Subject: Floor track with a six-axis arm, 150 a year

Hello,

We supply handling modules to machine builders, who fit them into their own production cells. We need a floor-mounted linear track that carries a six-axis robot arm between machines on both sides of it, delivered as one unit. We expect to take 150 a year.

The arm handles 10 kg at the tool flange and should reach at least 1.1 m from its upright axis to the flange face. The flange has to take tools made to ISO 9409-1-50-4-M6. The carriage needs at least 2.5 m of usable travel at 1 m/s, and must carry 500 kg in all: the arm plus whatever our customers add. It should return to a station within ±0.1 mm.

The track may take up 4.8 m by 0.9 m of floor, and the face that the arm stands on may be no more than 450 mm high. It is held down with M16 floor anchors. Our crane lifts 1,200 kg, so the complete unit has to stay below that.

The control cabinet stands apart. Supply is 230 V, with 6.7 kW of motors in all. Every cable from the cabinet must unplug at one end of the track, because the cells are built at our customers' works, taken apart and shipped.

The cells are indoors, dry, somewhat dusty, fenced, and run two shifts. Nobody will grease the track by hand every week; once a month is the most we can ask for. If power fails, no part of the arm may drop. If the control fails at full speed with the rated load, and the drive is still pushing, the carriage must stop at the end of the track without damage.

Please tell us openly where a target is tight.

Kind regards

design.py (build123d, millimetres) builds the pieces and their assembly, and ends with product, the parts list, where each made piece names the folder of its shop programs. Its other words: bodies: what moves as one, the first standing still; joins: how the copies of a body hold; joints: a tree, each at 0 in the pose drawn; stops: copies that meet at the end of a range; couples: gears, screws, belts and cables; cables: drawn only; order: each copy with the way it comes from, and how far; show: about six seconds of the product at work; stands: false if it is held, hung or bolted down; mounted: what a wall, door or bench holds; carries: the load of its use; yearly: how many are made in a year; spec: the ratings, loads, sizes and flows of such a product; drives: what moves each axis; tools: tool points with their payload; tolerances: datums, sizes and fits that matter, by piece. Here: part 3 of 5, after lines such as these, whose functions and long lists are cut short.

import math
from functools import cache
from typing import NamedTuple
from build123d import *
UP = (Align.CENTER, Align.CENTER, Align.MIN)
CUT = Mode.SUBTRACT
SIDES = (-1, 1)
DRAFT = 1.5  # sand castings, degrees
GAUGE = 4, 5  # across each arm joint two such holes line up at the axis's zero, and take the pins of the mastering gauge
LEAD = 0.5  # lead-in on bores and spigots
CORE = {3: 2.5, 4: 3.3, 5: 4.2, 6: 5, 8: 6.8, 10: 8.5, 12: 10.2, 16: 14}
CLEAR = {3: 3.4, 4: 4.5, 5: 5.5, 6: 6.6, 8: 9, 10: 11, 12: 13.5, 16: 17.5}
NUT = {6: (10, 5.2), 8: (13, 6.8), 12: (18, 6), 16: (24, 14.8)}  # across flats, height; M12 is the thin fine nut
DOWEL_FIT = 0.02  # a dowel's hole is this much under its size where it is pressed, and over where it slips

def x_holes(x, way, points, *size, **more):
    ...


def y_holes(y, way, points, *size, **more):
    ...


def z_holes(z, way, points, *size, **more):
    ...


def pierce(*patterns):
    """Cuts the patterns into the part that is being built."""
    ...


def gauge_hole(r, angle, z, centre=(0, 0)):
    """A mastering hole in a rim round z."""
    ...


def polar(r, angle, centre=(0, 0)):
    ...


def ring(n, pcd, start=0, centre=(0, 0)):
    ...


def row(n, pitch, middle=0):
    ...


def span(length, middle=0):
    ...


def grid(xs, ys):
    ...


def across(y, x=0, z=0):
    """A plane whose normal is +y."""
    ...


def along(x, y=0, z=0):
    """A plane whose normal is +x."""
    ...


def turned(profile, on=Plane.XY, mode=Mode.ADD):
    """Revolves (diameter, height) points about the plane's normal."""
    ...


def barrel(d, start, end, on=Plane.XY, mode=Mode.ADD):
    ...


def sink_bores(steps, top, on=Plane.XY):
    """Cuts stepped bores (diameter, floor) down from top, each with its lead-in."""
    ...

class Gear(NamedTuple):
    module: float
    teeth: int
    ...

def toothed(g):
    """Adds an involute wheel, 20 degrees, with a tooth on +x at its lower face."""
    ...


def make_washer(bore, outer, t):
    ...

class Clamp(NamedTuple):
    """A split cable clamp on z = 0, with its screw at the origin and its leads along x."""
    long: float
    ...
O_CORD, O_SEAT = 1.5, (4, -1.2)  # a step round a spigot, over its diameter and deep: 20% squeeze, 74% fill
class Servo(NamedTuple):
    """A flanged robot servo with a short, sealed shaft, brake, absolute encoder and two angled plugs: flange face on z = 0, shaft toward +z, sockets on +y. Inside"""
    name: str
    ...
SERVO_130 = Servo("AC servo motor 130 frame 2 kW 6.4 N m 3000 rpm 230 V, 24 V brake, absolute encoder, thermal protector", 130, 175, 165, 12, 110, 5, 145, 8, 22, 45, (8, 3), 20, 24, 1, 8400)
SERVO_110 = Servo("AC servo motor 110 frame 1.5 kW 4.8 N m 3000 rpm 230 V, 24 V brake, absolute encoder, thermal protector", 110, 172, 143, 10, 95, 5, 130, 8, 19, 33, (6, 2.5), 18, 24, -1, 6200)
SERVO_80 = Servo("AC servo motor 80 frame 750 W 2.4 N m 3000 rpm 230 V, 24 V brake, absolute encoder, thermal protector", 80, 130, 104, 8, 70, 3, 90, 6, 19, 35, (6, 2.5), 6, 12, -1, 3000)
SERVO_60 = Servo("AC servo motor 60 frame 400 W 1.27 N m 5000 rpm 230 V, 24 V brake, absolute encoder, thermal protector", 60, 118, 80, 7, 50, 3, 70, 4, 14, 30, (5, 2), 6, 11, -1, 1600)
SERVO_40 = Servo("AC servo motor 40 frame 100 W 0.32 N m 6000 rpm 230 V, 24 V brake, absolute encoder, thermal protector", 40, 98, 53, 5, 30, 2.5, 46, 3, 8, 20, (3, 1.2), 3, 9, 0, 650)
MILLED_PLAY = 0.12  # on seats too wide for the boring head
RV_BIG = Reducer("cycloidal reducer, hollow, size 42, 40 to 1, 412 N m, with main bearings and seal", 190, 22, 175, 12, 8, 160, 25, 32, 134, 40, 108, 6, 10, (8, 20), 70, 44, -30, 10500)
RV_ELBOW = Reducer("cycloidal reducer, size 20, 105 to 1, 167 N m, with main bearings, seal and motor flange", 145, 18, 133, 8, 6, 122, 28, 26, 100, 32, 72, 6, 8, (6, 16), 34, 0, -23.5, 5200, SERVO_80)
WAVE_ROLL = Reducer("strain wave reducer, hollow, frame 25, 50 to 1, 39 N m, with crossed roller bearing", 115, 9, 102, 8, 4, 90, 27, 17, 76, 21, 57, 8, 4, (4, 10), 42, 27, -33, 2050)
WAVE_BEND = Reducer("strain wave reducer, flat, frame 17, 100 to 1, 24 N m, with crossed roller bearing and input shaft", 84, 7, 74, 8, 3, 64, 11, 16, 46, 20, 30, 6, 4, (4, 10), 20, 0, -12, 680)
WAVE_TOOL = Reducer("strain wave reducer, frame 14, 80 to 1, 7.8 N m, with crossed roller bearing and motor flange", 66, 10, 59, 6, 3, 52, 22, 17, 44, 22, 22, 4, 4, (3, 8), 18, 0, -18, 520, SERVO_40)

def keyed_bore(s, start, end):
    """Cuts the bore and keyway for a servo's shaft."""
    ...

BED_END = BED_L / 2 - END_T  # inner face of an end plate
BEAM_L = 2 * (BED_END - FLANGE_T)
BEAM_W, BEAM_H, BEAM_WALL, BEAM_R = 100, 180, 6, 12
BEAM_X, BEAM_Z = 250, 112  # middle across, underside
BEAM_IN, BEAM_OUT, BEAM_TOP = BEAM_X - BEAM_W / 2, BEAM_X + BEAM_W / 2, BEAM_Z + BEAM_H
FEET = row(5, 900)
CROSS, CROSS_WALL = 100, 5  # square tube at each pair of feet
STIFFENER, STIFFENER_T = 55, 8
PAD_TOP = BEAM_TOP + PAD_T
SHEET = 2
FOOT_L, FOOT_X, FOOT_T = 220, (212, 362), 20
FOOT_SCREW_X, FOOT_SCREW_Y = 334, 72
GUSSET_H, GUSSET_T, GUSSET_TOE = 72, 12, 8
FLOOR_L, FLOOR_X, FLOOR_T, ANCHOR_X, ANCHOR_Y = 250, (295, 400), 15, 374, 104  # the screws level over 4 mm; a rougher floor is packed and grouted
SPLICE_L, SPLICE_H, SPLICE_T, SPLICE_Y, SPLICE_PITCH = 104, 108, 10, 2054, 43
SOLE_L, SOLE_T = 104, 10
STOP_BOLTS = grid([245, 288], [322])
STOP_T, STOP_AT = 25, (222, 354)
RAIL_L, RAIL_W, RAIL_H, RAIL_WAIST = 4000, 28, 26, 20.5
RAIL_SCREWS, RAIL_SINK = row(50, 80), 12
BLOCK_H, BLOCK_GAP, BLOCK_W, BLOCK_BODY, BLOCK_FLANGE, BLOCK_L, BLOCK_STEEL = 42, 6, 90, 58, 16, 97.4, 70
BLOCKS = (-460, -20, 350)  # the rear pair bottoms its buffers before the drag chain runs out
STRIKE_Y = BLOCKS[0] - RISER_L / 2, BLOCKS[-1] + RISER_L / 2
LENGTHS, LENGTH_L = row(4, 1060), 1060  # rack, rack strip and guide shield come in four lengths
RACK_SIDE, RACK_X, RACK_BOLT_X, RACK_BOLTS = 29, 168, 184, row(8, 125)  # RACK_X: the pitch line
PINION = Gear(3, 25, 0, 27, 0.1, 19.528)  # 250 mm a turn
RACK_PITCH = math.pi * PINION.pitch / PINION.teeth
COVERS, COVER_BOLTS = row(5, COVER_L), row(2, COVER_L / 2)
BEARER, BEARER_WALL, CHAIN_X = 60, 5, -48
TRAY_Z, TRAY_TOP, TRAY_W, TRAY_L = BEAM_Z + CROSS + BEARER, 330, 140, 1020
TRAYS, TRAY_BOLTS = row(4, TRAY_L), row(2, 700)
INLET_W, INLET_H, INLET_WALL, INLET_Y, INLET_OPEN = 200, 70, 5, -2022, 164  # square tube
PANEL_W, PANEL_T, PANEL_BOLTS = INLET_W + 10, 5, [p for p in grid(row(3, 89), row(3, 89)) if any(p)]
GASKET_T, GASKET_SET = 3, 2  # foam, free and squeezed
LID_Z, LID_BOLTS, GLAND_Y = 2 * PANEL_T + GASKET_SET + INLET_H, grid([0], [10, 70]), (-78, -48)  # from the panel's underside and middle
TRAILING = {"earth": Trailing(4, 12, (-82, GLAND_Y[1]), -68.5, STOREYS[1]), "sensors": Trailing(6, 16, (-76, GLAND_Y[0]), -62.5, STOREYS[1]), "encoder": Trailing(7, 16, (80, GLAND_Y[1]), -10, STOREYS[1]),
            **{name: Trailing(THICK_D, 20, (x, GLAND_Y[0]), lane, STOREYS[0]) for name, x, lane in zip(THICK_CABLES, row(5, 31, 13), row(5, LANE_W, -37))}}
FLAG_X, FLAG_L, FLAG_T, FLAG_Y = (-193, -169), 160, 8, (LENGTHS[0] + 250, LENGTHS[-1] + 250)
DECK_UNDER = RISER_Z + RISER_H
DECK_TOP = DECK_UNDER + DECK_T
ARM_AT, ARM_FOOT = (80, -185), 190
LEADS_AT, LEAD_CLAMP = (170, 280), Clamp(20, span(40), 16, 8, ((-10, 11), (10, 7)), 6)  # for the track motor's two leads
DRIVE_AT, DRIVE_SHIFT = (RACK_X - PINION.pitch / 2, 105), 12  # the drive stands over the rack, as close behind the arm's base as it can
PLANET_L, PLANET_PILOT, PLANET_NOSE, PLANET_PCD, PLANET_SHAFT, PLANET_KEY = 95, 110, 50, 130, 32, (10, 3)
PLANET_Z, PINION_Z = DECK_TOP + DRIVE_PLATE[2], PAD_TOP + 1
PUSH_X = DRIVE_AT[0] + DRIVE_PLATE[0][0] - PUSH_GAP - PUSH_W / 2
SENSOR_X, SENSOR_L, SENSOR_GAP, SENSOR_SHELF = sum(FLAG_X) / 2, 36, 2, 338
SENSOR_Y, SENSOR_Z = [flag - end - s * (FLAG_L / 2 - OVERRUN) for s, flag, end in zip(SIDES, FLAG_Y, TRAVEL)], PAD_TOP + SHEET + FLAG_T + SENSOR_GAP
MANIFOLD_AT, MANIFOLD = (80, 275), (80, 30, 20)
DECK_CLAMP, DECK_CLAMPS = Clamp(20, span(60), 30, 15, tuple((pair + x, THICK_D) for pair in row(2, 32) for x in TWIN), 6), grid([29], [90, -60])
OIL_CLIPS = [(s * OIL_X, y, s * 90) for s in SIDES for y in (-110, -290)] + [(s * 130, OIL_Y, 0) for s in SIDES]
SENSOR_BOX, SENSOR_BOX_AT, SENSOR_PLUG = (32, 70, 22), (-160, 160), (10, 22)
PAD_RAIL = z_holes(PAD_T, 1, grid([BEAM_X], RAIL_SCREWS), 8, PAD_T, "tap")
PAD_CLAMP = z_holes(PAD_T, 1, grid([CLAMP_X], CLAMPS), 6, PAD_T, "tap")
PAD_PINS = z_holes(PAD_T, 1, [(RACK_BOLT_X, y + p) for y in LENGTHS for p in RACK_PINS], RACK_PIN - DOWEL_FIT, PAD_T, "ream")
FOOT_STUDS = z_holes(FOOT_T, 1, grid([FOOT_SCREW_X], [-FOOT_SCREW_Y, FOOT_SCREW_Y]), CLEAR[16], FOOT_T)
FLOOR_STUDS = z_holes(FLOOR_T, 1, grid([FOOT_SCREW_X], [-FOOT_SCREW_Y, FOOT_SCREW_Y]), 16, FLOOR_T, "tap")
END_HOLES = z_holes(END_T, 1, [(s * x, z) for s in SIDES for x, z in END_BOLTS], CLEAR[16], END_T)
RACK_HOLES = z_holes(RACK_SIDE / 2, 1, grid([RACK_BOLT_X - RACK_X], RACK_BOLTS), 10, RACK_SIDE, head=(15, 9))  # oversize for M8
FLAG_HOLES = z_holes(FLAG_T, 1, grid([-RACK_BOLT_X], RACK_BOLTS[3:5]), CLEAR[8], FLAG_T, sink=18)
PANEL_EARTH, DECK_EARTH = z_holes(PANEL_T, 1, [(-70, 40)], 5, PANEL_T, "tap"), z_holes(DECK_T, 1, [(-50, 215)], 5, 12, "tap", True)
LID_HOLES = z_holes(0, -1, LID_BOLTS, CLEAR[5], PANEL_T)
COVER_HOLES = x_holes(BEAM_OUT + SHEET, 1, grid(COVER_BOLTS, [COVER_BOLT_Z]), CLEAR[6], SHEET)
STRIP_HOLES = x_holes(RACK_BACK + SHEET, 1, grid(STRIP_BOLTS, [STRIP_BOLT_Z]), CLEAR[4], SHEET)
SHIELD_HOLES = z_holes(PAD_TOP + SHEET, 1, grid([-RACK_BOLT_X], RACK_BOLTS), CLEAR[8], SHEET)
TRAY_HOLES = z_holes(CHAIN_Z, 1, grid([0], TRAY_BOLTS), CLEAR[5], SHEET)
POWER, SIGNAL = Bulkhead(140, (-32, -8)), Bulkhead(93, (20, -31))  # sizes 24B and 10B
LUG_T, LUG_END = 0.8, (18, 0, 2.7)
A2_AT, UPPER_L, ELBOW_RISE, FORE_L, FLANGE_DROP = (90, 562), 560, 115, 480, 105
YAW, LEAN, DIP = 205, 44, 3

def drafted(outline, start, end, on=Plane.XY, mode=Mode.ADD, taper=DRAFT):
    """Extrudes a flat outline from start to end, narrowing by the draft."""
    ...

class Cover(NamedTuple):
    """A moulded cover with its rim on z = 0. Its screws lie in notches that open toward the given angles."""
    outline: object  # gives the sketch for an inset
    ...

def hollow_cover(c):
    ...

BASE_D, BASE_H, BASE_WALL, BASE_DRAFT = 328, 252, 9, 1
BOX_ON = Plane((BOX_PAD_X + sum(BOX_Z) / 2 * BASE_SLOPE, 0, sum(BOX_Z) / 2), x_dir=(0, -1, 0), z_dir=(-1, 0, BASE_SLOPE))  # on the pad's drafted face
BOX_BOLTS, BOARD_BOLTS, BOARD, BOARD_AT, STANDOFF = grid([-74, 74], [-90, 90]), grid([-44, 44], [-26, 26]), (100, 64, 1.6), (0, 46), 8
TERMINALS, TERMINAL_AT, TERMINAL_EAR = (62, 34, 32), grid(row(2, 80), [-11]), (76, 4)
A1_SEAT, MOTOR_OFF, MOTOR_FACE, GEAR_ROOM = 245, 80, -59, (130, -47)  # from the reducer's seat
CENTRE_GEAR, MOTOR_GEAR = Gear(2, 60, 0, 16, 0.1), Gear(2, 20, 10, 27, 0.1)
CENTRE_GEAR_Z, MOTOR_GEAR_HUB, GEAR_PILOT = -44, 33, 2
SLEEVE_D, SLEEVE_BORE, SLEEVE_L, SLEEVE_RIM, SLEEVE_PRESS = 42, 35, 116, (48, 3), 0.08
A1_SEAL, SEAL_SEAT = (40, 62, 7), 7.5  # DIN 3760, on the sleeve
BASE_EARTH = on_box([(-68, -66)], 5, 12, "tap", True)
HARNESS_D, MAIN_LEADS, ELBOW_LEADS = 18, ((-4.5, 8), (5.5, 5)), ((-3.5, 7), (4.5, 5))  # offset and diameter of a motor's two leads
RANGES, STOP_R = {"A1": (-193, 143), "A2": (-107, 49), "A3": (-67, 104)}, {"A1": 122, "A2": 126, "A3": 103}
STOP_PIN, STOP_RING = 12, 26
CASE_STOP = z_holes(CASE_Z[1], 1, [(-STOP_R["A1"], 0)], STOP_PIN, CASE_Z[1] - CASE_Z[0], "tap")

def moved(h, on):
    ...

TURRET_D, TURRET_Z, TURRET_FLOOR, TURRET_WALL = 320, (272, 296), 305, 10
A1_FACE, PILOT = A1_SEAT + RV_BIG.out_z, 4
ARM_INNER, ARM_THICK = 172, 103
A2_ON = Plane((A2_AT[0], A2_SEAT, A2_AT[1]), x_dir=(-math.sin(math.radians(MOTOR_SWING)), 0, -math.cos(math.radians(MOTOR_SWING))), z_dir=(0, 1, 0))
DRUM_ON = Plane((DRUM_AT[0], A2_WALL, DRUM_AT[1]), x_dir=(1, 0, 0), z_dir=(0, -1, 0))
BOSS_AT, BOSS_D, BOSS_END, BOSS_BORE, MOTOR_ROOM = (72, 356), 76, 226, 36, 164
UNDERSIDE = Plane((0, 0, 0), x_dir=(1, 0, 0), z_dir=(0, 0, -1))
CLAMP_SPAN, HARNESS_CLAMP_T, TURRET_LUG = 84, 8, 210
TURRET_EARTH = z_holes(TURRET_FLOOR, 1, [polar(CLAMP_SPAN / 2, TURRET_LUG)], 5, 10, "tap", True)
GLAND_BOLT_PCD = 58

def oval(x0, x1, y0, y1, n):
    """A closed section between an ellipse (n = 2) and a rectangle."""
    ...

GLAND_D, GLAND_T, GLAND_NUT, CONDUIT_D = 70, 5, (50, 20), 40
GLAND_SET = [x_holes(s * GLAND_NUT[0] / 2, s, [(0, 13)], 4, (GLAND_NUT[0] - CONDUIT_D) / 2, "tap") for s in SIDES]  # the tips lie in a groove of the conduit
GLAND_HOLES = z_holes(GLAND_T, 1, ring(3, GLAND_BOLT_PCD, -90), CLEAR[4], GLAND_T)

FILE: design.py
def make_conduit_gland():
    with BuildPart() as gland:
        turned([(BOSS_BORE, 0), (GLAND_D, 0), (GLAND_D, GLAND_T), (GLAND_NUT[0], GLAND_T), (GLAND_NUT[0], GLAND_NUT[1] - 2), (GLAND_NUT[0] - 4, GLAND_NUT[1]),
                (CONDUIT_D + 0.5, GLAND_NUT[1]), (CONDUIT_D + 0.5, GLAND_T), (BOSS_BORE, GLAND_T)])
        pierce(GLAND_HOLES, *GLAND_SET)
    return gland.part


# ---------------------------------------------------------------- upper arm: x from A2 to A3, z outward, the front edge toward +y
HUB_R, TOP_R, TOP_OFF, UPPER_WALL, UPPER_PART = 116, 94, -8, 8, 50
UPPER_WAIST, UPPER_WAIST_R, UPPER_BLEND = (330, 66), 900, 130
UPPER_SKIN, UPPER_EDGE, UPPER_PADS = 3, (10, 16), ((0, 200), (UPPER_L, 150))
WINDOWS = [((6, 0), 102, 88), ((UPPER_L - 24, -10), 100, 61)]
UPPER_PANEL = [(150, 0), (178, 46), (398, 40), (420, -18), (392, -90), (128, -92)]
UPPER_FLOOR = 22
UPPER_A2 = z_holes(UPPER_FLOOR, 1, RV_BIG.out_bolts(), CLEAR[10], UPPER_FLOOR - PILOT, head=(19, 2))
UPPER_A3 = z_holes(UPPER_FLOOR, 1, RV_ELBOW.out_bolts((UPPER_L, 0)), CLEAR[8], UPPER_FLOOR - PILOT, head=UPPER_A2.head)
UPPER_CLIPS = z_holes(ARM_THICK, 1, [(122, -10), (420, 18)], CLEAR[6], UPPER_WALL)  # the conduit's clamps hang inside
UPPER_SPARE = z_holes(ARM_THICK + 2, 1, [(428, -62), (112, -58), (112, 48)], 6, UPPER_WALL + 2, "tap")  # on low bosses, for the user's hoses
CLIP_DROP, OUTPUT_WASHER = 35, 1.6
CLIP_THREAD = z_holes(0, 1, [(0, 0)], 6, 10, "tap")
UPPER_PINS = [z_holes(PILOT, -1, r.pin_at((x, 0)), r.pin_fit(), UPPER_FLOOR - PILOT, "ream") for (x, _), r in zip(UPPER_PADS, (RV_BIG, RV_ELBOW))]
STOP_BOSS, STOP_BOSS_Z = 28, (-4, 18)
UPPER_STOPS = z_holes(STOP_BOSS_Z[0], -1, [(STOP_R["A2"], 0), (UPPER_L - STOP_R["A3"], 0)], STOP_PIN, STOP_BOSS_Z[1] - STOP_BOSS_Z[0], "tap")
UPPER_GAUGES = [gauge_hole(r - 0.8, -90, 18, centre) for r, centre in ((HUB_R, (0, 0)), (TOP_R, (UPPER_L, TOP_OFF)))]


def upper_outline(inset=0):
    a, b = HUB_R - inset, TOP_R - inset
    way, lean = math.degrees(math.atan2(TOP_OFF, UPPER_L)), math.degrees(math.acos((a - b) / math.hypot(UPPER_L, TOP_OFF)))
    with BuildSketch() as outline:
        with BuildLine():
            low = CenterArc((0, 0), a, way + lean, 360 - 2 * lean)
            high = CenterArc((UPPER_L, TOP_OFF), b, way - lean, 2 * lean)
            Line(low @ 1, high @ 0)
            Line(high @ 1, low @ 0)
        make_face()
        with Locations((UPPER_WAIST[0], UPPER_WAIST[1] + UPPER_WAIST_R)):
            Circle(UPPER_WAIST_R + inset, mode=CUT)
        fillet(outline.vertices().filter_by(lambda v: v.Y > 0 and 25 < v.X < UPPER_L - 5), UPPER_BLEND - inset)
    return outline.sketch


@cache
def upper_body(inset=0):
    with BuildPart() as body:
        drafted(upper_outline(inset), UPPER_PART, ARM_THICK - inset)
        drafted(upper_outline(inset), UPPER_PART, UPPER_SKIN + inset)
        for face, r in zip((0, -1), UPPER_EDGE):
            fillet(body.faces().sort_by(Axis.Z)[face].edges(), max(r - inset, 5))
    return body.part


def upper_casting(stock=0):
    with BuildPart() as arm:
        add(upper_body())
        with BuildSketch(mode=Mode.PRIVATE) as panel:
            Polygon(*UPPER_PANEL[::-1], align=None)
            fillet(panel.vertices(), 10)
        drafted(panel.sketch, ARM_THICK - 1, ARM_THICK + 2, taper=30)
        for p in UPPER_SPARE.at:
            turned([(0, -3), (26, -3), (21, 0), (0, 0)], Plane(p))
        add(upper_body(UPPER_WALL), mode=CUT)
        for x, d in UPPER_PADS:
            on = Plane((x, 0, 0))
            turned([(0, -stock), (d - 14, -stock), (d - 12, UPPER_SKIN + 1), (d - 30, UPPER_SKIN + UPPER_WALL - 1), (d - 44, UPPER_FLOOR), (0, UPPER_FLOOR)], on)
        for p in UPPER_STOPS.at:
            turned([(0, p.Z - stock), (STOP_BOSS, p.Z - stock), (STOP_BOSS + 2, UPPER_SKIN + 1), (STOP_BOSS + 2, UPPER_SKIN + UPPER_WALL), (STOP_BOSS, STOP_BOSS_Z[1]), (0, STOP_BOSS_Z[1])], Plane((p.X, 0, 0)))
        for centre, a, b in WINDOWS:
            with BuildSketch(Plane.XY.offset(ARM_THICK - UPPER_WALL - 3)):
                with Locations(centre):
                    Ellipse(a, b)
            extrude(amount=20, mode=CUT)
    return arm.part


def make_upper_arm():
    with BuildPart() as arm:
        add(upper_casting())
        for (x, _), r in zip(UPPER_PADS, (RV_BIG, RV_ELBOW)):
            sink_bores([(r.out_d + MILLED_PLAY, -PILOT)], 0, Plane((x, 0, 0), x_dir=(1, 0, 0), z_dir=(0, 0, -1)))
        pierce(UPPER_A2, UPPER_A3, UPPER_CLIPS, UPPER_SPARE, UPPER_STOPS, *UPPER_PINS, *UPPER_GAUGES)
    return arm.part


def make_conduit_clamp():  # a hinged ring under a tapped boss, drawn shut
    axis = along(0, 0, -CLIP_DROP)
    with BuildPart() as clamp:
        barrel(CONDUIT_D + 8, -8, 8, axis)
        barrel(14, -CLIP_DROP, 0)
        barrel(CONDUIT_D, -8, 8, axis, CUT)
        pierce(CLIP_THREAD)
    return clamp.part


# ---------------------------------------------------------------- elbow: origin on A3, x along the forearm
A3_SEAT = ARM_INNER + PILOT - RV_ELBOW.out_z
A3_ON, A3_BARREL_D, A3_BARREL = across(A3_SEAT), 168, (114, 166)
ELBOW_X, ELBOW_W, ELBOW_Z, ELBOW_CORNER, ELBOW_WALL = (-85, 30), 158, (45, 208), (24, 50), 8
NOSE_D, NOSE_END, ROOM_FRONT = 142, 45, 3
BRIDGE, BRIDGE_HALF = [(70, 64), (150, 64), (146, 84), (120, 104), (96, 124), (70, 128)], 52
ELBOW_BOSS_AT, ELBOW_BOSS_END = (0, 166), 96
ROLL_GEAR, ROLL_PINION = Gear(1.25, 48, 0, 12, 0.08), Gear(1.25, 24, 78, 91, 0.08)
ROLL_SWING, REAR_T = -35, 12
ROLL_MOTOR = polar((ROLL_GEAR.pitch + ROLL_PINION.pitch) / 2, ROLL_SWING, (0, ELBOW_RISE))
ROLL_ON = along(ELBOW_X[1], 0, ELBOW_RISE)
REAR_BOLTS, REAR_PINS = [(-56, 185), (56, 185), (-64, 60), (0, 56), (68, 135)], [(0, 197), (-68, 125)]
A3_BORES = [(RV_ELBOW.outer + 3, 0), (RV_ELBOW.body + MILLED_PLAY, A3_BARREL[0] - A3_SEAT - 0.1)]
# The A4 gears run in grease in a chamber of their own, bored in a cast boss. An O-ring round the reducer, a shaft seal on the cable sleeve
# and the sealed bearing that carries the pinion shut it off from the wiring
CHAMBER_D, CHAMBER_X, CHAMBER_BOSS, CHAMBER_REAR, DRAIN_Y = 70, -18, 102, -28, -22
A4_SEAL, PINION_BEARING = (25, 40, 7), (25, 37, 7)
ROLL_BORES = [(WAVE_ROLL.outer + 3, 0), (WAVE_ROLL.body + O_SEAT[0], O_SEAT[1]), (WAVE_ROLL.body, -WAVE_ROLL.depth - 0.5), (CHAMBER_D, CHAMBER_X - ELBOW_X[1]),
              (A4_SEAL[1], CHAMBER_X - SEAL_SEAT - ELBOW_X[1]), (A4_SEAL[0] + 5, CHAMBER_REAR - ELBOW_X[1])]
PINION_ROOM, PINION_ROOM_ON = [(PINION_BEARING[1], CHAMBER_REAR)], Plane((CHAMBER_REAR, *ROLL_MOTOR), x_dir=(0, 1, 0), z_dir=(-1, 0, 0))
ELBOW_PLUGS = [z_holes(z, s, [(CHAMBER_X + 10, y)], 10, 14, "tap", True) for z, s, y in zip(ELBOW_Z, SIDES, (DRAIN_Y, 0))]
ELBOW_PORTS = [h._replace(d=CORE[h.d], depth=abs(h.at[0].Z - ELBOW_RISE) - CHAMBER_D / 2 + 2 + abs(h.at[0].Y) / 2, kind="drill", blind=False) for h in ELBOW_PLUGS]
ELBOW_GAUGES = [moved(gauge_hole(A3_BARREL_D / 2, 180, A3_BARREL[1] - 10), across(0)), moved(gauge_hole(NOSE_D / 2 - 1.6, 180, NOSE_END - 7), along(0, 0, ELBOW_RISE))]
A3_LUG_Y, A3_LUG_X, A3_LUG_HIGH = (147, 166), 108, (40, 14)  # two ribs on the A3 housing, whose undersides meet the A3 pin
ELBOW_A3 = moved(z_holes(0, 1, RV_ELBOW.bolts(), 6, 14, "tap", True), A3_ON)
ELBOW_ROLL = moved(z_holes(0, 1, WAVE_ROLL.bolts(), 4, 10, "tap", True), ROLL_ON)
ELBOW_REAR = x_holes(ELBOW_X[0], -1, REAR_BOLTS, 6, 14, "tap", True)
ELBOW_PINS = x_holes(ELBOW_X[0], -1, REAR_PINS, 5 - DOWEL_FIT, 8, "ream", True)
ELBOW_GLAND = y_holes(ELBOW_BOSS_END, 1, ring(3, GLAND_BOLT_PCD, 90, ELBOW_BOSS_AT), 4, 10, "tap", True)
ELBOW_WAY = y_holes(ELBOW_BOSS_END, 1, [ELBOW_BOSS_AT], BOSS_BORE - 4, 40, "flat", True)
REAR_HOLES = x_holes(-REAR_T, -1, REAR_BOLTS, CLEAR[6], REAR_T, head=(11, 6.5))
REAR_DOWELS = x_holes(-REAR_T, -1, REAR_PINS, 5 + DOWEL_FIT, REAR_T, "ream")
REAR_MOTOR = x_holes(-REAR_T, -1, SERVO_60.bolts(ROLL_MOTOR), 4, REAR_T, "tap")
REAR_EARTH = x_holes(-REAR_T, -1, [(-45, 135)], 5, REAR_T, "tap")
ELBOW_CLAMP = Clamp(10, (-20, 6), 20, 12, ((-12, 10),), 4)  # holds the harness that A4 twists
REAR_CLAMP = x_holes(-REAR_T, -1, [(-12, 149)], ELBOW_CLAMP.screw, REAR_T, "tap")
REAR_WAYS = x_holes(-REAR_T, -1, [(24, 166), (-36, 92)], 20, REAR_T)


def elbow_outline(inset=0):
    with BuildSketch() as outline:
        with Locations((0, sum(ELBOW_Z) / 2)):
            Rectangle(ELBOW_W - 2 * inset, ELBOW_Z[1] - ELBOW_Z[0] - 2 * inset)
        for end, r in zip((0, -1), ELBOW_CORNER):
            fillet(outline.vertices().group_by(Axis.Y)[end], r - inset)
    return outline.sketch


def elbow_skin(stock=0):
    with BuildPart() as skin:
        drafted(elbow_outline(), 0, ELBOW_X[0] - stock, along(0), taper=BASE_DRAFT)
        drafted(elbow_outline(), 0, ELBOW_X[1], along(0), taper=BASE_DRAFT)
        fillet(skin.faces().sort_by(Axis.X)[-1].edges(), 8)
        turned([(0, 20), (NOSE_D - 2, 20), (NOSE_D - 4, NOSE_END + stock), (0, NOSE_END + stock)], along(0, 0, ELBOW_RISE))
        with BuildSketch(mode=Mode.PRIVATE) as web:
            Polygon(*BRIDGE, align=None)
        for s in SIDES:
            drafted(web.sketch, 0, s * BRIDGE_HALF, along(0), taper=4)
        turned([(0, A3_BARREL[0]), (RV_ELBOW.body - 20, A3_BARREL[0] + 1), (A3_BARREL_D - 24, A3_BARREL[0] + 4), (A3_BARREL_D, A3_BARREL[0] + 14), (A3_BARREL_D, A3_BARREL[1]),
                (0, A3_BARREL[1])], across(0))
        slope = math.tan(math.radians(DRAFT))
        for end in RANGES["A3"]:
            x, z = polar(STOP_R["A3"], 270 - LEAN + DIP + end)
            for out, high in zip((0, A3_LUG_X), A3_LUG_HIGH):
                with BuildSketch(along(math.copysign(out, x))):
                    with Locations((sum(A3_LUG_Y) / 2, z + STOP_RING / 2 + (out - abs(x)) * slope)):
                        Rectangle(A3_LUG_Y[1] - A3_LUG_Y[0] - 1.5 * out * slope, high, align=(Align.CENTER, Align.MIN))
            loft()
        turned([(0, 10), (GLAND_D + 10, 10), (GLAND_D + 2, ELBOW_BOSS_END), (0, ELBOW_BOSS_END)], across(0, *ELBOW_BOSS_AT))
    return skin.part


def elbow_room(past=0):
    with BuildPart() as room:
        with BuildSketch(along(ELBOW_X[0] - past)):
            add(elbow_outline(ELBOW_WALL + 1))
            with Locations(*REAR_BOLTS, *REAR_PINS):  # ribs for the screws and dowels
                Circle(9, mode=CUT)
        extrude(amount=ROOM_FRONT - ELBOW_X[0] + past)
        with BuildSketch(along(CHAMBER_REAR, 0, ELBOW_RISE)):  # the chamber's boss, with a foot for the pinion and the drain, and a rib for the filler
            Circle(CHAMBER_BOSS / 2)
            with Locations((DRAIN_Y - 11, 0)):
                Rectangle(ELBOW_W, ELBOW_RISE, align=(Align.MIN, Align.MAX))
            Rectangle(20, ELBOW_RISE, align=(Align.CENTER, Align.MIN))
        extrude(amount=ROOM_FRONT - CHAMBER_REAR, mode=CUT)
    return room.part


def make_elbow():
    with BuildPart() as elbow:
        add(elbow_skin())
        add(elbow_room(), mode=CUT)
        sink_bores(A3_BORES, A3_BARREL[1] - A3_SEAT, A3_ON)
        sink_bores(ROLL_BORES, NOSE_END - ELBOW_X[1], ROLL_ON)
        sink_bores(PINION_ROOM, 0, PINION_ROOM_ON)
        pierce(ELBOW_A3, ELBOW_ROLL, ELBOW_REAR, ELBOW_PINS, ELBOW_GLAND, ELBOW_WAY, *ELBOW_PLUGS, *ELBOW_PORTS, *ELBOW_GAUGES)
    return elbow.part


REAR_INSET = 1.5
REAR_BACK = Plane((-REAR_T, *ROLL_MOTOR), x_dir=(0, 1, 0), z_dir=(-1, 0, 0))


def make_elbow_plate():  # closes the wiring room and carries the A4 motor
    with BuildPart() as rear:
        drafted(elbow_outline(REAR_INSET), -REAR_T, 0, along(0), taper=0)
        sink_bores([(SERVO_60.pilot + 0.04, -REAR_T)], 0, REAR_BACK)
        pierce(REAR_HOLES, REAR_DOWELS, REAR_MOTOR, REAR_WAYS, REAR_EARTH, REAR_CLAMP)
    return rear.part


def make_grommet():
    with BuildPart() as grommet:
        turned([(0, -2), (26, -2), (26, 0), (20.6, 0), (20.6, REAR_T), (24, REAR_T), (22, REAR_T + 2), (0, REAR_T + 2)])
        pierce(*[z_holes(-2, -1, [(x, 0)], d, REAR_T + 4) for x, d in ELBOW_LEADS])
    return grommet.part


ROLL_GEAR_HOLES = z_holes(0, -1, ring(6, 34.5), CLEAR[3], ROLL_GEAR.end - GEAR_PILOT)


def make_roll_gear():
    with BuildPart() as gear:
        toothed(ROLL_GEAR)
        sink_bores([(WAVE_ROLL.shaft, ROLL_GEAR.end - GEAR_PILOT), (WAVE_ROLL.bore, 0)], ROLL_GEAR.end)
        pierce(ROLL_GEAR_HOLES)
    return gear.part


ROLL_SHAFT_D, ROLL_SHAFT_FIT, ROLL_SHAFT_BORE, ROLL_JOURNAL = 24.5, 28, 20, ROLL_PINION.start - 12  # the bearing is pressed on from the motor's end
ROLL_PINION_SET = y_holes(ROLL_SHAFT_D / 2, 1, [(0, 14)], 5, 9, "tap")


def make_roll_pinion():
    with BuildPart() as pinion:
        toothed(ROLL_PINION)
        d, shoulder = PINION_BEARING[0] + 0.01, ROLL_JOURNAL + PINION_BEARING[2]
        turned([(0, 0), (ROLL_SHAFT_D, 0), (ROLL_SHAFT_D, ROLL_JOURNAL - 2), (d, ROLL_JOURNAL - 1), (d, shoulder), (d + 1.8, shoulder), (d + 1.8, ROLL_PINION.start), (0, ROLL_PINION.start)])
        keyed_bore(SERVO_60, 0, ROLL_SHAFT_FIT)
        barrel(ROLL_SHAFT_BORE, ROLL_SHAFT_FIT, ROLL_PINION.end, mode=CUT)
        pierce(ROLL_PINION_SET)
    return pinion.part


def make_core_plug():  # DIN 443; keeps the grease out of the pinion's bore
    d = ROLL_SHAFT_BORE + 0.08
    with BuildPart() as cup:
        turned([(0, -6), (d - 2, -6), (d, -5), (d, 0), (d - 2, 0), (d - 2, -5), (0, -5)])
    return cup.part


# ---------------------------------------------------------------- forearm: origin on A4 over A3
ROLL_FACE = ELBOW_X[1] + WAVE_ROLL.out_z
HUB_D, HUB_X, HUB_BORE = 138, (ROLL_FACE - 3, 63), 30
ROOT_END, ROOT_BORE, ROOT_DOWELS = 75, 76, [(-52, 0), (56, 0)]  # a round and a diamond pin
ROOT_SCREWS, NOTCH_AT, NOTCH_CUTTER = grid(row(2, 38), row(2, 119)), (73, 8.5, 53), 10  # the screws lie in milled notches, where a straight driver passes over the fork
TUBE_END = 300
TUBE = [(64, 64, 1.4), (55, 54, 2), (51, 49, 2.5), (50, 47.5, 2.8), (50, 47, 3), (51.5, 46.5, 3.2), (53, 46, 3.4)]  # evenly spaced: half width, half height, fullness
FORK_REAR, FORK_R, FORK_HALF, FORK_GAP, GAP_X, FORE_WALL = 310, (50, 52), 56, 40, 392, 7
BEND_MOTOR_X, BAY_X, BAY_HALF, BAY_WINDOW = 330, (274, 384), (46, 42), ((278, 364), 33)
BEND_FACE, PIVOT_D, PIVOT_FLANGE, PIVOT_BORE = 35, 46, (68, 4), 28
BEND_SEAT = BEND_FACE + WAVE_BEND.out_z
BEND_ON = Plane((FORE_L, BEND_SEAT, 0), x_dir=(1, 0, 0), z_dir=(0, -1, 0))
FORK_BOLTS = [(267, 0), (398, -43), (398, 43), (FORE_L + 47, 0)]
MOUNT_T, MOUNT_BOLTS, MOUNT = 5, grid([-24, 24], [-39, 39]), (68, 90)
HUB_OUT = z_holes(HUB_X[1] - HUB_X[0], 1, WAVE_ROLL.out_bolts(), CLEAR[4], HUB_X[1] - ROLL_FACE, head=(8, 4.5))
HUB_TAPS = z_holes(HUB_X[1] - HUB_X[0], 1, ROOT_SCREWS, 6, HUB_X[1] - HUB_X[0], "tap")
HUB_PINS = z_holes(HUB_X[1] - HUB_X[0], 1, ROOT_DOWELS, 6 - DOWEL_FIT, HUB_X[1] - HUB_X[0], "ream")
HUB_CLOCK = z_holes(HUB_X[1] - HUB_X[0], 1, WAVE_ROLL.pin_at(), WAVE_ROLL.pin_fit(), HUB_X[1] - ROLL_FACE, "ream")
HUB_GAUGE = gauge_hole(HUB_D / 2, 0, (HUB_X[1] - HUB_X[0]) / 2)
ROOT_BOLTS = x_holes(HUB_X[1], -1, ROOT_SCREWS, CLEAR[6], NOTCH_AT[0] - HUB_X[1])
ROOT_PINS = x_holes(HUB_X[1], -1, ROOT_DOWELS, 6 + DOWEL_FIT, 9, "jig", True)
CHEEK_T = FORK_HALF - BAY_HALF[0]
FORK_COVER = {s: y_holes(s * FORK_HALF, s, FORK_BOLTS, 4, 8, "tap", True) for s in SIDES}
FORK_MOUNT = y_holes(FORK_HALF, 1, [(BEND_MOTOR_X + x, z) for x, z in MOUNT_BOLTS], 4, CHEEK_T, "tap")
FORK_BEND = y_holes(BEND_SEAT - WAVE_BEND.flange, 1, WAVE_BEND.bolts((FORE_L, 0)), 3, BEND_SEAT - WAVE_BEND.flange - FORK_GAP + 2, "tap")
FORK_PIVOT = y_holes(-FORK_HALF, -1, ring(4, 57, 45, (FORE_L, 0)), 4, 9, "tap", True)
FORK_EARTH = y_holes(-FORK_HALF, -1, [(404, -26)], 5, 10, "tap", True)
WRIST_CLAMP = Clamp(12, span(24), 12.5, 9, ((-7, 4), (7, 4)), 4)  # holds the two leads that cross A5
FORK_CLAMP = y_holes(-FORK_HALF, -1, [(413, 0)], WRIST_CLAMP.screw, 10, "tap", True)
FORK_GAUGE = z_holes(FORK_R[1], 1, [(FORE_L, -(FORK_HALF + FORK_GAP) / 2)], *GAUGE, "jig", True)
BEND_BORES = [(WAVE_BEND.outer + 1, BEND_SEAT - WAVE_BEND.flange), (WAVE_BEND.body, FORK_GAP - 2)]


def make_roll_hub():
    with BuildPart() as hub:
        barrel(HUB_D, 0, HUB_X[1] - HUB_X[0])
        sink_bores([(WAVE_ROLL.out_d, -3), (HUB_BORE, HUB_X[0] - HUB_X[1])], 0, UNDERSIDE)
        pierce(HUB_OUT, HUB_TAPS, HUB_PINS, HUB_CLOCK, HUB_GAUGE)
    return hub.part


ROLL_TUBE_D, ROLL_TUBE_BORE, ROLL_TUBE_L, ROLL_TUBE_SEAT = A4_SEAL[0], 20, HUB_X[1] - CHAMBER_REAR + 2, 11


def make_roll_sleeve():  # pressed into the hub; keeps the harness off the A4 gear and wave generator, and is the seal's journal
    with BuildPart() as sleeve:
        turned([(ROLL_TUBE_BORE + 2, 0), (HUB_BORE + SLEEVE_PRESS, 0), (HUB_BORE + SLEEVE_PRESS, ROLL_TUBE_SEAT - 1), (HUB_BORE - 1, ROLL_TUBE_SEAT), (ROLL_TUBE_D, ROLL_TUBE_SEAT), (ROLL_TUBE_D, ROLL_TUBE_L - 3),
                (ROLL_TUBE_D - 2.4, ROLL_TUBE_L), (ROLL_TUBE_BORE + 1, ROLL_TUBE_L), (ROLL_TUBE_BORE, ROLL_TUBE_L - 0.5), (ROLL_TUBE_BORE, 1)])
    return sleeve.part


def fork_outline(inset=0):
    """The cheeks' outline in x and z."""
    (a, b), run = [r - inset for r in FORK_R], FORE_L - FORK_REAR
    lean = math.degrees(math.acos((a - b) / run))
    with BuildSketch() as outline:
        with BuildLine():
            rear = CenterArc((FORK_REAR, 0), a, lean, 360 - 2 * lean)
            front = CenterArc((FORE_L, 0), b, -lean, 2 * lean)
            Line(rear @ 1, front @ 0)
            Line(front @ 1, rear @ 0)
        make_face()
    return outline.sketch


def tube_body(inset=0):
    with BuildPart() as body:
        for k, (w, h, n) in enumerate(TUBE):
            if inset:
                w, h = min(w - inset, 44), min(h - inset, 41)
            with BuildSketch(along(ROOT_END + (TUBE_END - ROOT_END) * k / (len(TUBE) - 1))):
                add(oval(-w, w, -h, h, n))
        loft()
    return body.part


def forearm_skin():
    with BuildPart() as skin:
        barrel(HUB_D, HUB_X[1], ROOT_END, along(0))
        add(tube_body())
        drafted(fork_outline(), -FORK_HALF, FORK_HALF, Plane.XZ, taper=0)
        with BuildSketch(mode=Mode.PRIVATE) as gap:
            with Locations((GAP_X + 100, 0)):
                RectangleRounded(200, 2 * FORK_GAP - 2, 12)
        for s in SIDES:
            drafted(gap.sketch, 0, s * 60, mode=CUT, taper=-BASE_DRAFT)
    return skin.part


def forearm_room(past=0):
    with BuildPart() as room:
        add(tube_body(FORE_WALL))
        barrel(ROOT_BORE, HUB_X[1] - past, ROOT_END + 2, along(0))
        with BuildSketch(Plane.XZ):
            with Locations((sum(BAY_X) / 2, 0)):
                RectangleRounded(BAY_X[1] - BAY_X[0], 2 * BAY_HALF[1], 30)
        extrude(amount=BAY_HALF[0], both=True)
        with BuildSketch(Plane.XZ):
            with Locations((sum(BAY_WINDOW[0]) / 2, 0)):
                RectangleRounded(BAY_WINDOW[0][1] - BAY_WINDOW[0][0], 2 * BAY_WINDOW[1], 8)
        extrude(amount=FORK_HALF + past, both=True)
    return room.part


def make_forearm():
    with BuildPart() as arm:
        add(forearm_skin())
        add(forearm_room(), mode=CUT)
        sink_bores(BEND_BORES, FORK_HALF, across(0, FORE_L))
        sink_bores([(PIVOT_D, FORK_GAP - 2)], FORK_HALF, Plane.XZ.shift_origin((FORE_L, 0, 0)))
        x, y, z = NOTCH_AT
        for s in SIDES:
            with BuildSketch(Plane.XY.offset(s * z)):
                with Locations(*grid([x + 35], row(2, 2 * y + 60))):
                    RectangleRounded(70, 60, NOTCH_CUTTER / 2)
            extrude(amount=s * 20, mode=CUT)
        pierce(ROOT_BOLTS, ROOT_PINS, *FORK_COVER.values(), FORK_MOUNT, FORK_BEND, FORK_PIVOT, FORK_EARTH, FORK_CLAMP, FORK_GAUGE)
    return arm.part


MOUNT_MOTOR = z_holes(MOUNT_T, 1, SERVO_60.bolts(), 4, MOUNT_T, "tap")

def make_motor_mount():  # its slots tension the belt
    with BuildPart() as mount:
        with BuildSketch():
            RectangleRounded(*MOUNT, 6)
            Circle(SERVO_60.pilot / 2 + 0.15, mode=CUT)
            with Locations(*MOUNT_BOLTS):
                SlotOverall(CLEAR[4] + 4, CLEAR[4], mode=CUT)
        extrude(amount=MOUNT_T)
        pierce(MOUNT_MOTOR)
    return mount.part


PULLEY_TEETH, BELT_PITCH, BELT_W, BELT_LAND, BELT_BACK = 30, 5, 9, 0.572, 1.168  # HTD 5M
PULLEY_R, PULLEY_L, PULLEY_Y = PULLEY_TEETH * BELT_PITCH / (2 * math.pi), 14, BEND_SEAT - WAVE_BEND.in_z + 1


PULLEY_SET = y_holes(PULLEY_R, 1, [(0, PULLEY_L / 2)], 4, PULLEY_R - SERVO_60.shaft / 2 + 1, "tap")


def make_pulley():  # flanged and keyed
    tip = 2 * (PULLEY_R - BELT_LAND)
    with BuildPart() as pulley:
        barrel(tip, 0, PULLEY_L)
        with PolarLocations(tip / 2 - 0.6, PULLEY_TEETH):
            Cylinder(1.7, PULLEY_L, align=UP, mode=CUT)
        for z in (0, PULLEY_L - 1.5):
            barrel(tip + 5, z, z + 1.5)
        keyed_bore(SERVO_60, 0, PULLEY_L)
        pierce(PULLEY_SET)
    return pulley.part


def make_belt():
    run = FORE_L - BEND_MOTOR_X
    with BuildPart() as belt:
        with BuildSketch():
            SlotCenterToCenter(run, 2 * (PULLEY_R + BELT_BACK))
            SlotCenterToCenter(run, 2 * (PULLEY_R - BELT_LAND), mode=CUT)
            with Locations(*grid(row(round(run / BELT_PITCH) - 6, BELT_PITCH), [s * (PULLEY_R - BELT_LAND - 0.3) for s in SIDES])):
                Circle(1.3)
        extrude(amount=BELT_W / 2, both=True)
    return belt.part


BELT_SIDE, CABLE_SIDE = (Cover(fork_outline, high, 11, FORK_BOLTS, [180, 270, 90, 0], 4) for high in (35, 19))


def make_belt_cover():
    return hollow_cover(BELT_SIDE)


def make_cable_cover():
    return hollow_cover(CABLE_SIDE)


BEARING = (40, 52, 7)
WRIST_HALF = 38
PIVOT_HOLES = z_holes(-PIVOT_FLANGE[1], -1, ring(4, 57, 45), CLEAR[4], PIVOT_FLANGE[1])
PIVOT_STEP = FORK_HALF - WRIST_HALF


def make_pivot():  # hollow for the A6 leads; the bearing floats on it, since the reducer locates the wrist
    (rim, t), end, journal, shoulder = PIVOT_FLANGE, PIVOT_STEP + BEARING[2], BEARING[0] - 0.02, PIVOT_STEP - 0.5
    with BuildPart() as pivot:
        turned([(PIVOT_BORE + 2, -t), (rim, -t), (rim, 0), (PIVOT_D - 0.03, 0), (PIVOT_D - 0.03, shoulder - 2), (BEARING[0] + 3, shoulder - 0.5), (BEARING[0] + 3, shoulder), (journal, shoulder),
                (journal, end - LEAD), (BEARING[0] - 2 * LEAD, end), (PIVOT_BORE + 4, end), (PIVOT_BORE, end - 2), (PIVOT_BORE, 1 - t)])
        pierce(PIVOT_HOLES)
    return pivot.part


def make_bearing_inner():
    return make_washer(BEARING[0], 45.9, BEARING[2])


def make_bearing_outer():
    return make_washer(46.1, *BEARING[1:])


def make_pinion_bearing_inner():
    return make_washer(PINION_BEARING[0], 28.8, PINION_BEARING[2])


def make_pinion_bearing_outer():
    return make_washer(28.9, *PINION_BEARING[1:])


# ---------------------------------------------------------------- wrist: origin where A5 and A6 cross, the flange toward -z
WRIST_D, WRIST_TUBE, WRIST_Z, WRIST_BORE, WRIST_WALL_Y, WRIST_EDGE = 98, 73, (-86, 51), 55, 28, 3
TOOL_SEAT, CAP_H, CAP_RIM, TOOL_D = -70, 23, 13, 63
TOOL_FACE = TOOL_SEAT - WAVE_TOOL.out_z
WRIST_NEAR = [(WAVE_BEND.out_d, BEND_FACE)]
WRIST_FAR = [(BEARING[1] - 0.015, WRIST_HALF - BEARING[2]), (48, -WRIST_WALL_Y)]
WRIST_LOW = [(WAVE_TOOL.outer + 1, -TOOL_SEAT), (WAVE_TOOL.body, -TOOL_SEAT - WAVE_TOOL.depth - 0.1)]
WRIST_HIGH = [(WRIST_BORE, TOOL_SEAT + WAVE_TOOL.depth)]
WRIST_BEND = y_holes(BEND_FACE, 1, WAVE_BEND.out_bolts(), CLEAR[4], BEND_FACE - WRIST_WALL_Y)
WRIST_TOOL = z_holes(TOOL_SEAT, -1, WAVE_TOOL.bolts(), 3, 8, "tap", True)
CAP_BOLTS = ring(4, 64, 45)
WRIST_CAP = z_holes(WRIST_Z[1], 1, CAP_BOLTS, 3, 8, "tap", True)
CAP_HOLES = z_holes(CAP_H, 1, CAP_BOLTS, CLEAR[3], CAP_H, head=(6.5, CAP_H - 4))
TOOL_T = FLANGE_DROP + TOOL_FACE + 3
TOOL_PILOT = (31.5, 6)
TOOL_BOLTS = z_holes(TOOL_PILOT[1], -1, WAVE_TOOL.out_bolts(), CLEAR[4], TOOL_T - TOOL_PILOT[1] - 3, head=(8, 4))  # the heads leave the whole pilot to the tool
TOOL_TAPS = z_holes(0, -1, ring(4, 50, 45), 6, 8, "tap", True)  # ISO 9409-1-50-4-M6
TOOL_PIN = z_holes(0, -1, [(25, 0)], 6, 7, "ream", True)
WRIST_PIN = y_holes(BEND_FACE, 1, WAVE_BEND.pin_at(), WAVE_BEND.pin_fit(), BEND_FACE - WRIST_WALL_Y, "ream")
TOOL_CLOCK = z_holes(TOOL_PILOT[1], -1, WAVE_TOOL.pin_at(), WAVE_TOOL.pin_fit(), TOOL_BOLTS.depth, "ream")
WRIST_GAUGES = [moved(gauge_hole(WRIST_D / 2, 0, 7 - WRIST_HALF), across(0)), gauge_hole(WRIST_TUBE / 2, 180, TOOL_SEAT + 10)]
TOOL_GAUGE = gauge_hole(TOOL_D / 2, 180, TOOL_T / 2)


def wrist_skin():
    with BuildPart() as skin:
        barrel(WRIST_D, -WRIST_HALF, WRIST_HALF, across(0))
        chamfer(skin.edges().filter_by(GeomType.CIRCLE), WRIST_EDGE)
        barrel(WRIST_TUBE, *WRIST_Z)
    return skin.part


def make_wrist():
    with BuildPart() as wrist:
        add(wrist_skin())
        sink_bores(WRIST_NEAR, WRIST_HALF, across(0))
        sink_bores(WRIST_FAR, WRIST_HALF, Plane.XZ)
        sink_bores(WRIST_LOW, -WRIST_Z[0], UNDERSIDE)
        sink_bores(WRIST_HIGH, WRIST_Z[1])
        pierce(WRIST_BEND, WRIST_TOOL, WRIST_CAP, WRIST_PIN, *WRIST_GAUGES)
    return wrist.part


def make_wrist_cap():
    with BuildPart() as cap:
        turned([(WRIST_BORE - 3, 0), (WRIST_TUBE, 0), (WRIST_TUBE, CAP_RIM), (WRIST_TUBE - 10, CAP_RIM + 1), (WRIST_TUBE - 12, CAP_H - 2), (WRIST_TUBE - 16, CAP_H), (0, CAP_H), (0, CAP_H - 3), (WRIST_BORE - 5, CAP_H - 3)])
        pierce(CAP_HOLES)
    return cap.part


def make_tool_flange():  # ISO 9409-1-50-4-M6: 31.5 H7 pilot
    with BuildPart() as flange:
        barrel(TOOL_D, 0, TOOL_T)
        chamfer(flange.edges().filter_by(GeomType.CIRCLE), 1)
        sink_bores([(TOOL_PILOT[0], -TOOL_PILOT[1])], 0, UNDERSIDE)
        sink_bores([(WAVE_TOOL.out_d, TOOL_T - 3)], TOOL_T)
        pierce(TOOL_BOLTS, TOOL_TAPS, TOOL_PIN, TOOL_CLOCK, TOOL_GAUGE)
    return flange.part


# ================================================================ where everything stands
def frame(plane):
    return Location(plane)


def through(places, local):
    return [a * b for a in places for b in local]


FLIP = Rot(180, 0, 0)
HALVES = [Rot(0, 0, 0), Rot(0, 0, 180)]  # the far (+x) side, and the near side
CORNERS = grid(SIDES, SIDES)
FEET_AT = [half * Pos(0, y, 0) for half in HALVES for y in FEET]
FOOT_PLATES = [p * Pos(0, 0, BEAM_Z - FOOT_T) for p in FEET_AT]
PADS = [half * Pos(0, 0, BEAM_TOP) for half in HALVES]
BEAMS = [half * Pos(BEAM_X, 0, BEAM_Z + BEAM_H / 2) for half in HALVES]
END_PLATES = [half * frame(Plane.XZ.offset(BED_END)) for half in HALVES]
STOP_BLOCKS = [frame(Plane((0, t * (BED_END - STOP_T * (s * t < 0)), 0), x_dir=(s, 0, 0), z_dir=(0, -s, 0))) for s, t in CORNERS]
BUFFERS = [frame(Plane((s * STOP_AT[0], t * BED_END, STOP_AT[1]), x_dir=(1, 0, 0), z_dir=(0, -t, 0))) for s, t in CORNERS]
STRIKES = [frame(Plane((s * STOP_AT[0], STRIKE_Y[t > 0], STOP_AT[1]), x_dir=(-t, 0, 0), z_dir=(0, t, 0))) for s, t in CORNERS]
RACKS = [Pos(RACK_X, y, PAD_TOP + RACK_SIDE / 2) for y in LENGTHS]
LENGTHS_AT = [Pos(0, y, 0) for y in LENGTHS]
COVERS_AT = [half * Pos(0, y, 0) for half in HALVES for y in COVERS]
TRAYS_AT = [Pos(CHAIN_X, y, 0) for y in TRAYS]
FLAGS_AT = [Pos(0, y, PAD_TOP + SHEET) for y in FLAG_Y]
PANEL_AT = Pos(CHAIN_X, INLET_Y, TRAY_Z - BEARER - PANEL_T - LID_Z)
RIM_AT, LID_AT = PANEL_AT * Pos(0, 0, PANEL_T + GASKET_SET), PANEL_AT * Pos(0, 0, LID_Z)
BLOCKS_AT = [Pos(s * BEAM_X, y, PAD_TOP) * half for s, half in zip((1, -1), HALVES) for y in BLOCKS]
RISERS_AT = [p * Pos(0, 0, BLOCK_H) for p in BLOCKS_AT]
DECK = Pos(0, 0, DECK_UNDER)
MOUNT_AT, PLANET = Pos(*DRIVE_AT, DECK_TOP), Pos(*DRIVE_AT, PLANET_Z)
PUSH_AT = Pos(PUSH_X, DRIVE_AT[1], DECK_TOP)
SENSOR_ARMS, MANIFOLD_PLACE = [Pos(SENSOR_X, y, 0) * half for y, half in zip(SENSOR_Y, HALVES)], Pos(*MANIFOLD_AT, DECK_UNDER)
POWER_SOCKET, SIGNAL_SOCKET = (PANEL_AT * Pos(*b.at) * FLIP for b in (POWER, SIGNAL))
LEAD_CLAMP_AT, SENSOR_BOX_PLACE = Pos(*LEADS_AT, DECK_TOP), DECK * Pos(*SENSOR_BOX_AT)
DECK_CLAMPS_AT = [DECK * Pos(*at) * Rot(0, 0, 90) * FLIP for at in DECK_CLAMPS]
OIL_CLIPS_AT = [DECK * Pos(x, y) * Rot(0, 0, turn) * FLIP for x, y, turn in OIL_CLIPS]
CHAIN_AT = Pos(CHAIN_X, 0, 0)


def mesh_turn(g, y, z):
    """The turn that puts a tooth of a wheel at y, with its lower face at z, into a gap of the rack."""
    gap = LENGTHS[0] + (z - PAD_TOP - RACK_SIDE / 2) * math.tan(math.radians(g.helix))
    return math.degrees(((gap - y + RACK_PITCH / 2) % RACK_PITCH - RACK_PITCH / 2) / (g.pitch / 2))


PINION_TURN = Rot(0, 0, mesh_turn(PINION, DRIVE_AT[1], PINION_Z))
TRACK_MOTOR = PLANET * Pos(0, 0, PLANET_L) * Rot(0, 0, 90) * FLIP  # plugs toward the rack's side
BASE = Pos(*ARM_AT, DECK_TOP)
BOX = BASE * frame(BOX_ON)
BOARD_PLACE = BOX * Pos(*BOARD_AT, STANDOFF)
BOX_LID, TERMINAL_PLACES = BOX * Pos(0, 0, GASKET_SET), [BOX * Pos(*p) for p in TERMINAL_AT]
TURRET = BASE * Rot(0, 0, YAW)
DRUM = TURRET * frame(DRUM_ON)
MODULES = [BASE * Pos(0, 0, A1_SEAT), TURRET * frame(A2_ON)]
MODULE_MOTORS = [m * Pos(MOTOR_OFF, 0, MOTOR_FACE) for m in MODULES]
MODULE_CASES = [m * Rot(0, 0, turn) for m, turn in zip(MODULE_MOTORS, (0, -90))]  # the A2 motor's plugs point down into the turret
MODULE_MESH = Rot(0, 0, 180 / MOTOR_GEAR.teeth)
MODULE_PINIONS = [m * MODULE_MESH * Pos(0, 0, SERVO_110.pilot_h + 1) for m in MODULE_MOTORS]
CENTRE_GEARS = [m * Pos(0, 0, CENTRE_GEAR_Z) for m in MODULES]
UPPER = TURRET * frame(across(ARM_INNER, *A2_AT)) * Rot(0, 0, LEAN - 90)
A3_AT = polar(UPPER_L, 90 - LEAN, A2_AT)
ELBOW = TURRET * Pos(A3_AT[0], 0, A3_AT[1]) * Rot(0, DIP, 0)
A3 = ELBOW * frame(A3_ON)
A3_MOTOR = A3 * Pos(0, 0, -RV_ELBOW.depth) * Rot(0, 0, 90)  # plugs to the rear
A4 = ELBOW * frame(ROLL_ON)
REAR = ELBOW * Pos(ELBOW_X[0], 0, 0)
A4_MOTOR = REAR * frame(along(-REAR_T, *ROLL_MOTOR))
A4_MESH = Rot(0, 0, ROLL_SWING + 180 / ROLL_PINION.teeth)
A4_PINION = A4_MOTOR * A4_MESH * Pos(0, 0, SERVO_60.pilot_h + 1)
A4_GEAR = A4 * Rot(0, 0, ROLL_SWING) * Pos(0, 0, WAVE_ROLL.in_z + GEAR_PILOT - ROLL_GEAR.end)
FOREARM = ELBOW * Pos(0, 0, ELBOW_RISE) * FLIP  # the belt runs on the side away from the upper arm
HUB = FOREARM * frame(along(HUB_X[0]))
A5 = FOREARM * frame(BEND_ON)
A5_MOUNT = FOREARM * frame(across(FORK_HALF, BEND_MOTOR_X))
A5_MOTOR = A5_MOUNT * Rot(0, 0, 90)  # plugs toward the elbow
BELT_COVER, CABLE_COVER = FOREARM * frame(across(FORK_HALF)), FOREARM * frame(Plane.XZ.offset(FORK_HALF))
PULLEYS = [FOREARM * frame(across(PULLEY_Y, x)) * Rot(0, 0, turn) for x, turn in ((BEND_MOTOR_X, 90), (FORE_L, 0))]
PIVOT = FOREARM * frame(across(-FORK_HALF, FORE_L))
WRIST = FOREARM * Pos(FORE_L, 0, 0) * Rot(0, 180 + DIP, 0)
A6 = WRIST * Pos(0, 0, TOOL_SEAT) * FLIP
A6_MOTOR = A6 * Pos(0, 0, -WAVE_TOOL.depth)
CAP, TOOL = WRIST * Pos(0, 0, WRIST_Z[1]), WRIST * Pos(0, 0, -FLANGE_DROP)
GLANDS = [TURRET * frame(across(BOSS_END, *BOSS_AT)), ELBOW * frame(across(ELBOW_BOSS_END, *ELBOW_BOSS_AT))]
HARNESS_CLAMP = TURRET * Pos(0, 0, TURRET_FLOOR)
CLIP_RUN = (UPPER_CLIPS.at[1] - UPPER_CLIPS.at[0]).normalized()
CLIPS = [UPPER * frame(Plane(p, x_dir=CLIP_RUN)) * Pos(0, 0, -UPPER_WALL) for p in UPPER_CLIPS.at]
LUGS = [place * frame(Plane(h.at[0], x_dir=tail, z_dir=h.out)) * Pos(0, 0, LUG_T) for place, h, tail in (
    (PANEL_AT, PANEL_EARTH, (0, -1, 0)), (DECK, DECK_EARTH, (-1, 0, 0)), (BASE, BASE_EARTH, BOX_ON.y_dir), (TURRET, TURRET_EARTH, (*polar(1, TURRET_LUG), 0)),
    (REAR * Pos(REAR_T, 0, 0), REAR_EARTH._replace(out=-REAR_EARTH.out), (0, 0, 1)), (FOREARM, FORK_EARTH, (-1, 0, 0)))]
ELBOW_CLAMP_AT = REAR * Pos(REAR_T, 0, 0) * frame(Plane(REAR_CLAMP.at[0], x_dir=(0, 0, 1), z_dir=(1, 0, 0)))
WRIST_CLAMP_AT = FOREARM * frame(Plane(FORK_CLAMP.at[0], x_dir=(1, 0, 0), z_dir=FORK_CLAMP.out))
STOP_PINS = through(MODULES[:1], CASE_STOP.seats()) + through([UPPER], UPPER_STOPS.seats())
OUTPUTS = {RV_BIG: [TURRET * Pos(0, 0, A1_SEAT), UPPER * Pos(0, 0, PILOT - RV_BIG.out_z)], RV_ELBOW: [UPPER * Pos(UPPER_L, 0, PILOT - RV_ELBOW.out_z)],
           WAVE_ROLL: [FOREARM * frame(along(ELBOW_X[1]))], WAVE_BEND: [WRIST * frame(Plane.XZ.offset(-BEND_SEAT))], WAVE_TOOL: [A6 * Rot(0, 0, -90)]}
SERVOS = {SERVO_130: [TRACK_MOTOR], SERVO_110: MODULE_CASES, SERVO_80: [A3_MOTOR], SERVO_60: [A4_MOTOR, A5_MOTOR], SERVO_40: [A6_MOTOR]}


def flange_seats(unit):
    """Where the screws bear on a servo's or a reducer's flange."""
    way = -1 if isinstance(unit, Servo) else 1
    return z_holes(way * unit.flange, way, unit.bolts(), 0, 0).seats()


def output_pins(r):
    """Each points from its link into the output, with x along the radius: that way a diamond head gives, and leaves the centring to the pilot."""
    return through(OUTPUTS[r], [Location(Plane((*p, r.out_z + r.pin_seat()), x_dir=p, z_dir=(0, 0, -1))) for p in r.pin_at()])


def gland_place(name):
    return LID_AT * Pos(*TRAILING[name].at, PANEL_T) * Rot(0, 0, 30)


AT = {
    "Beam": BEAMS,
    "Rail pad": PADS[:1],
    "Near rail pad": PADS[1:],
    "Cross member": [Pos(0, y, BEAM_Z + CROSS / 2) * Rot(0, 0, 90) for y in FEET],
    "Stiffener": [p * frame(Plane((BEAM_IN, -STIFFENER_T / 2, BEAM_Z + CROSS), x_dir=(-1, 0, 0), z_dir=(0, 1, 0))) for p in FEET_AT],
    "Tray bearer": [Pos(CHAIN_X, 0, TRAY_Z - BEARER / 2)],
    "Beam flange": [half * frame(Plane.XZ.offset(y)) for half in HALVES for y in (BEAM_L / 2, -BED_END)],
    "Foot plate": FOOT_PLATES,
    "Gusset": [p * frame(Plane((BEAM_OUT, s * (FOOT_L / 2 - GUSSET_T / 2 - 2) + GUSSET_T / 2, BEAM_Z), x_dir=(1, 0, 0), z_dir=(0, -1, 0))) for p in FEET_AT for s in SIDES],
    "Splice pad": [half * frame(along(BEAM_OUT, t * SPLICE_Y, BEAM_Z + SPLICE_H / 2)) for half in HALVES for t in SIDES],
    "Inner splice pad": [half * frame(along(BEAM_IN - SPLICE_T, t * SPLICE_Y, BEAM_Z + SPLICE_H / 2)) for half in HALVES for t in SIDES],
    "Sole pad": [half * Pos(0, t * SPLICE_Y, BEAM_Z - SOLE_T) for half in HALVES for t in SIDES],
    "Floor plate": FEET_AT,
    "Foot stud": through(FOOT_PLATES, FOOT_STUDS.seats()),
    "Upper foot nut": through(FOOT_PLATES, FOOT_STUDS.seats(-FOOT_T - NUT[16][1])),
    "Lower foot nut": through(FEET_AT, FLOOR_STUDS.seats()),
    "Jack screw": [p * Pos(FOOT_SCREW_X, 0, FLOOR_T + 100) for p in FEET_AT],
    "End plate": END_PLATES,
    "End plate screw": through(END_PLATES, END_HOLES.seats()),
    "Stop block": STOP_BLOCKS,
    "Stop screw": [frame(Plane((s * x, t * (BED_END - STOP_T), z), z_dir=(0, -t, 0))) for s, t in CORNERS for x, z in STOP_BOLTS],
    "Buffer": BUFFERS,
    "Buffer rod": BUFFERS,
    "Rail": [Pos(s * BEAM_X, 0, PAD_TOP) for s in (1, -1)],
    "Rail screw": through(PADS, PAD_RAIL.seats(RAIL_H - RAIL_SINK)),
    "Rail clamp": through(PADS[:1], [Pos(p) for p in PAD_CLAMP.at]),
    "Clamp screw": through(PADS[:1], [Pos(p) for p in PAD_CLAMP.at]),
    "Rack": RACKS,
    "Rack screw": through(RACKS, RACK_HOLES.seats()),
    "Rack dowel": through(PADS[:1], PAD_PINS.seats(-13)),
    "Rack strip": LENGTHS_AT,
    "Strip screw": through(LENGTHS_AT, STRIP_HOLES.seats()),
    "Guide shield": LENGTHS_AT,
    "Shield screw": through(LENGTHS_AT, [SHIELD_HOLES.seats()[k] for k in (0, 3, 7)]),
    "Limit flag": FLAGS_AT,
    "Flag screw": through(FLAGS_AT, FLAG_HOLES.seats()),
    "Guide cover": COVERS_AT,
    "Cover screw": through(COVERS_AT, COVER_HOLES.seats()),
    "Chain tray": TRAYS_AT,
    "Tray screw": through(TRAYS_AT, TRAY_HOLES.seats()),
    "Socket box": [LID_AT * Pos(0, 0, -INLET_H / 2) * Rot(90, 0, 0)],
    "Socket box lid": [LID_AT],
    "Socket box rim": [RIM_AT],
    "Socket box screw": through([LID_AT], LID_HOLES.seats()),
    "Earth gland": [gland_place("earth")],
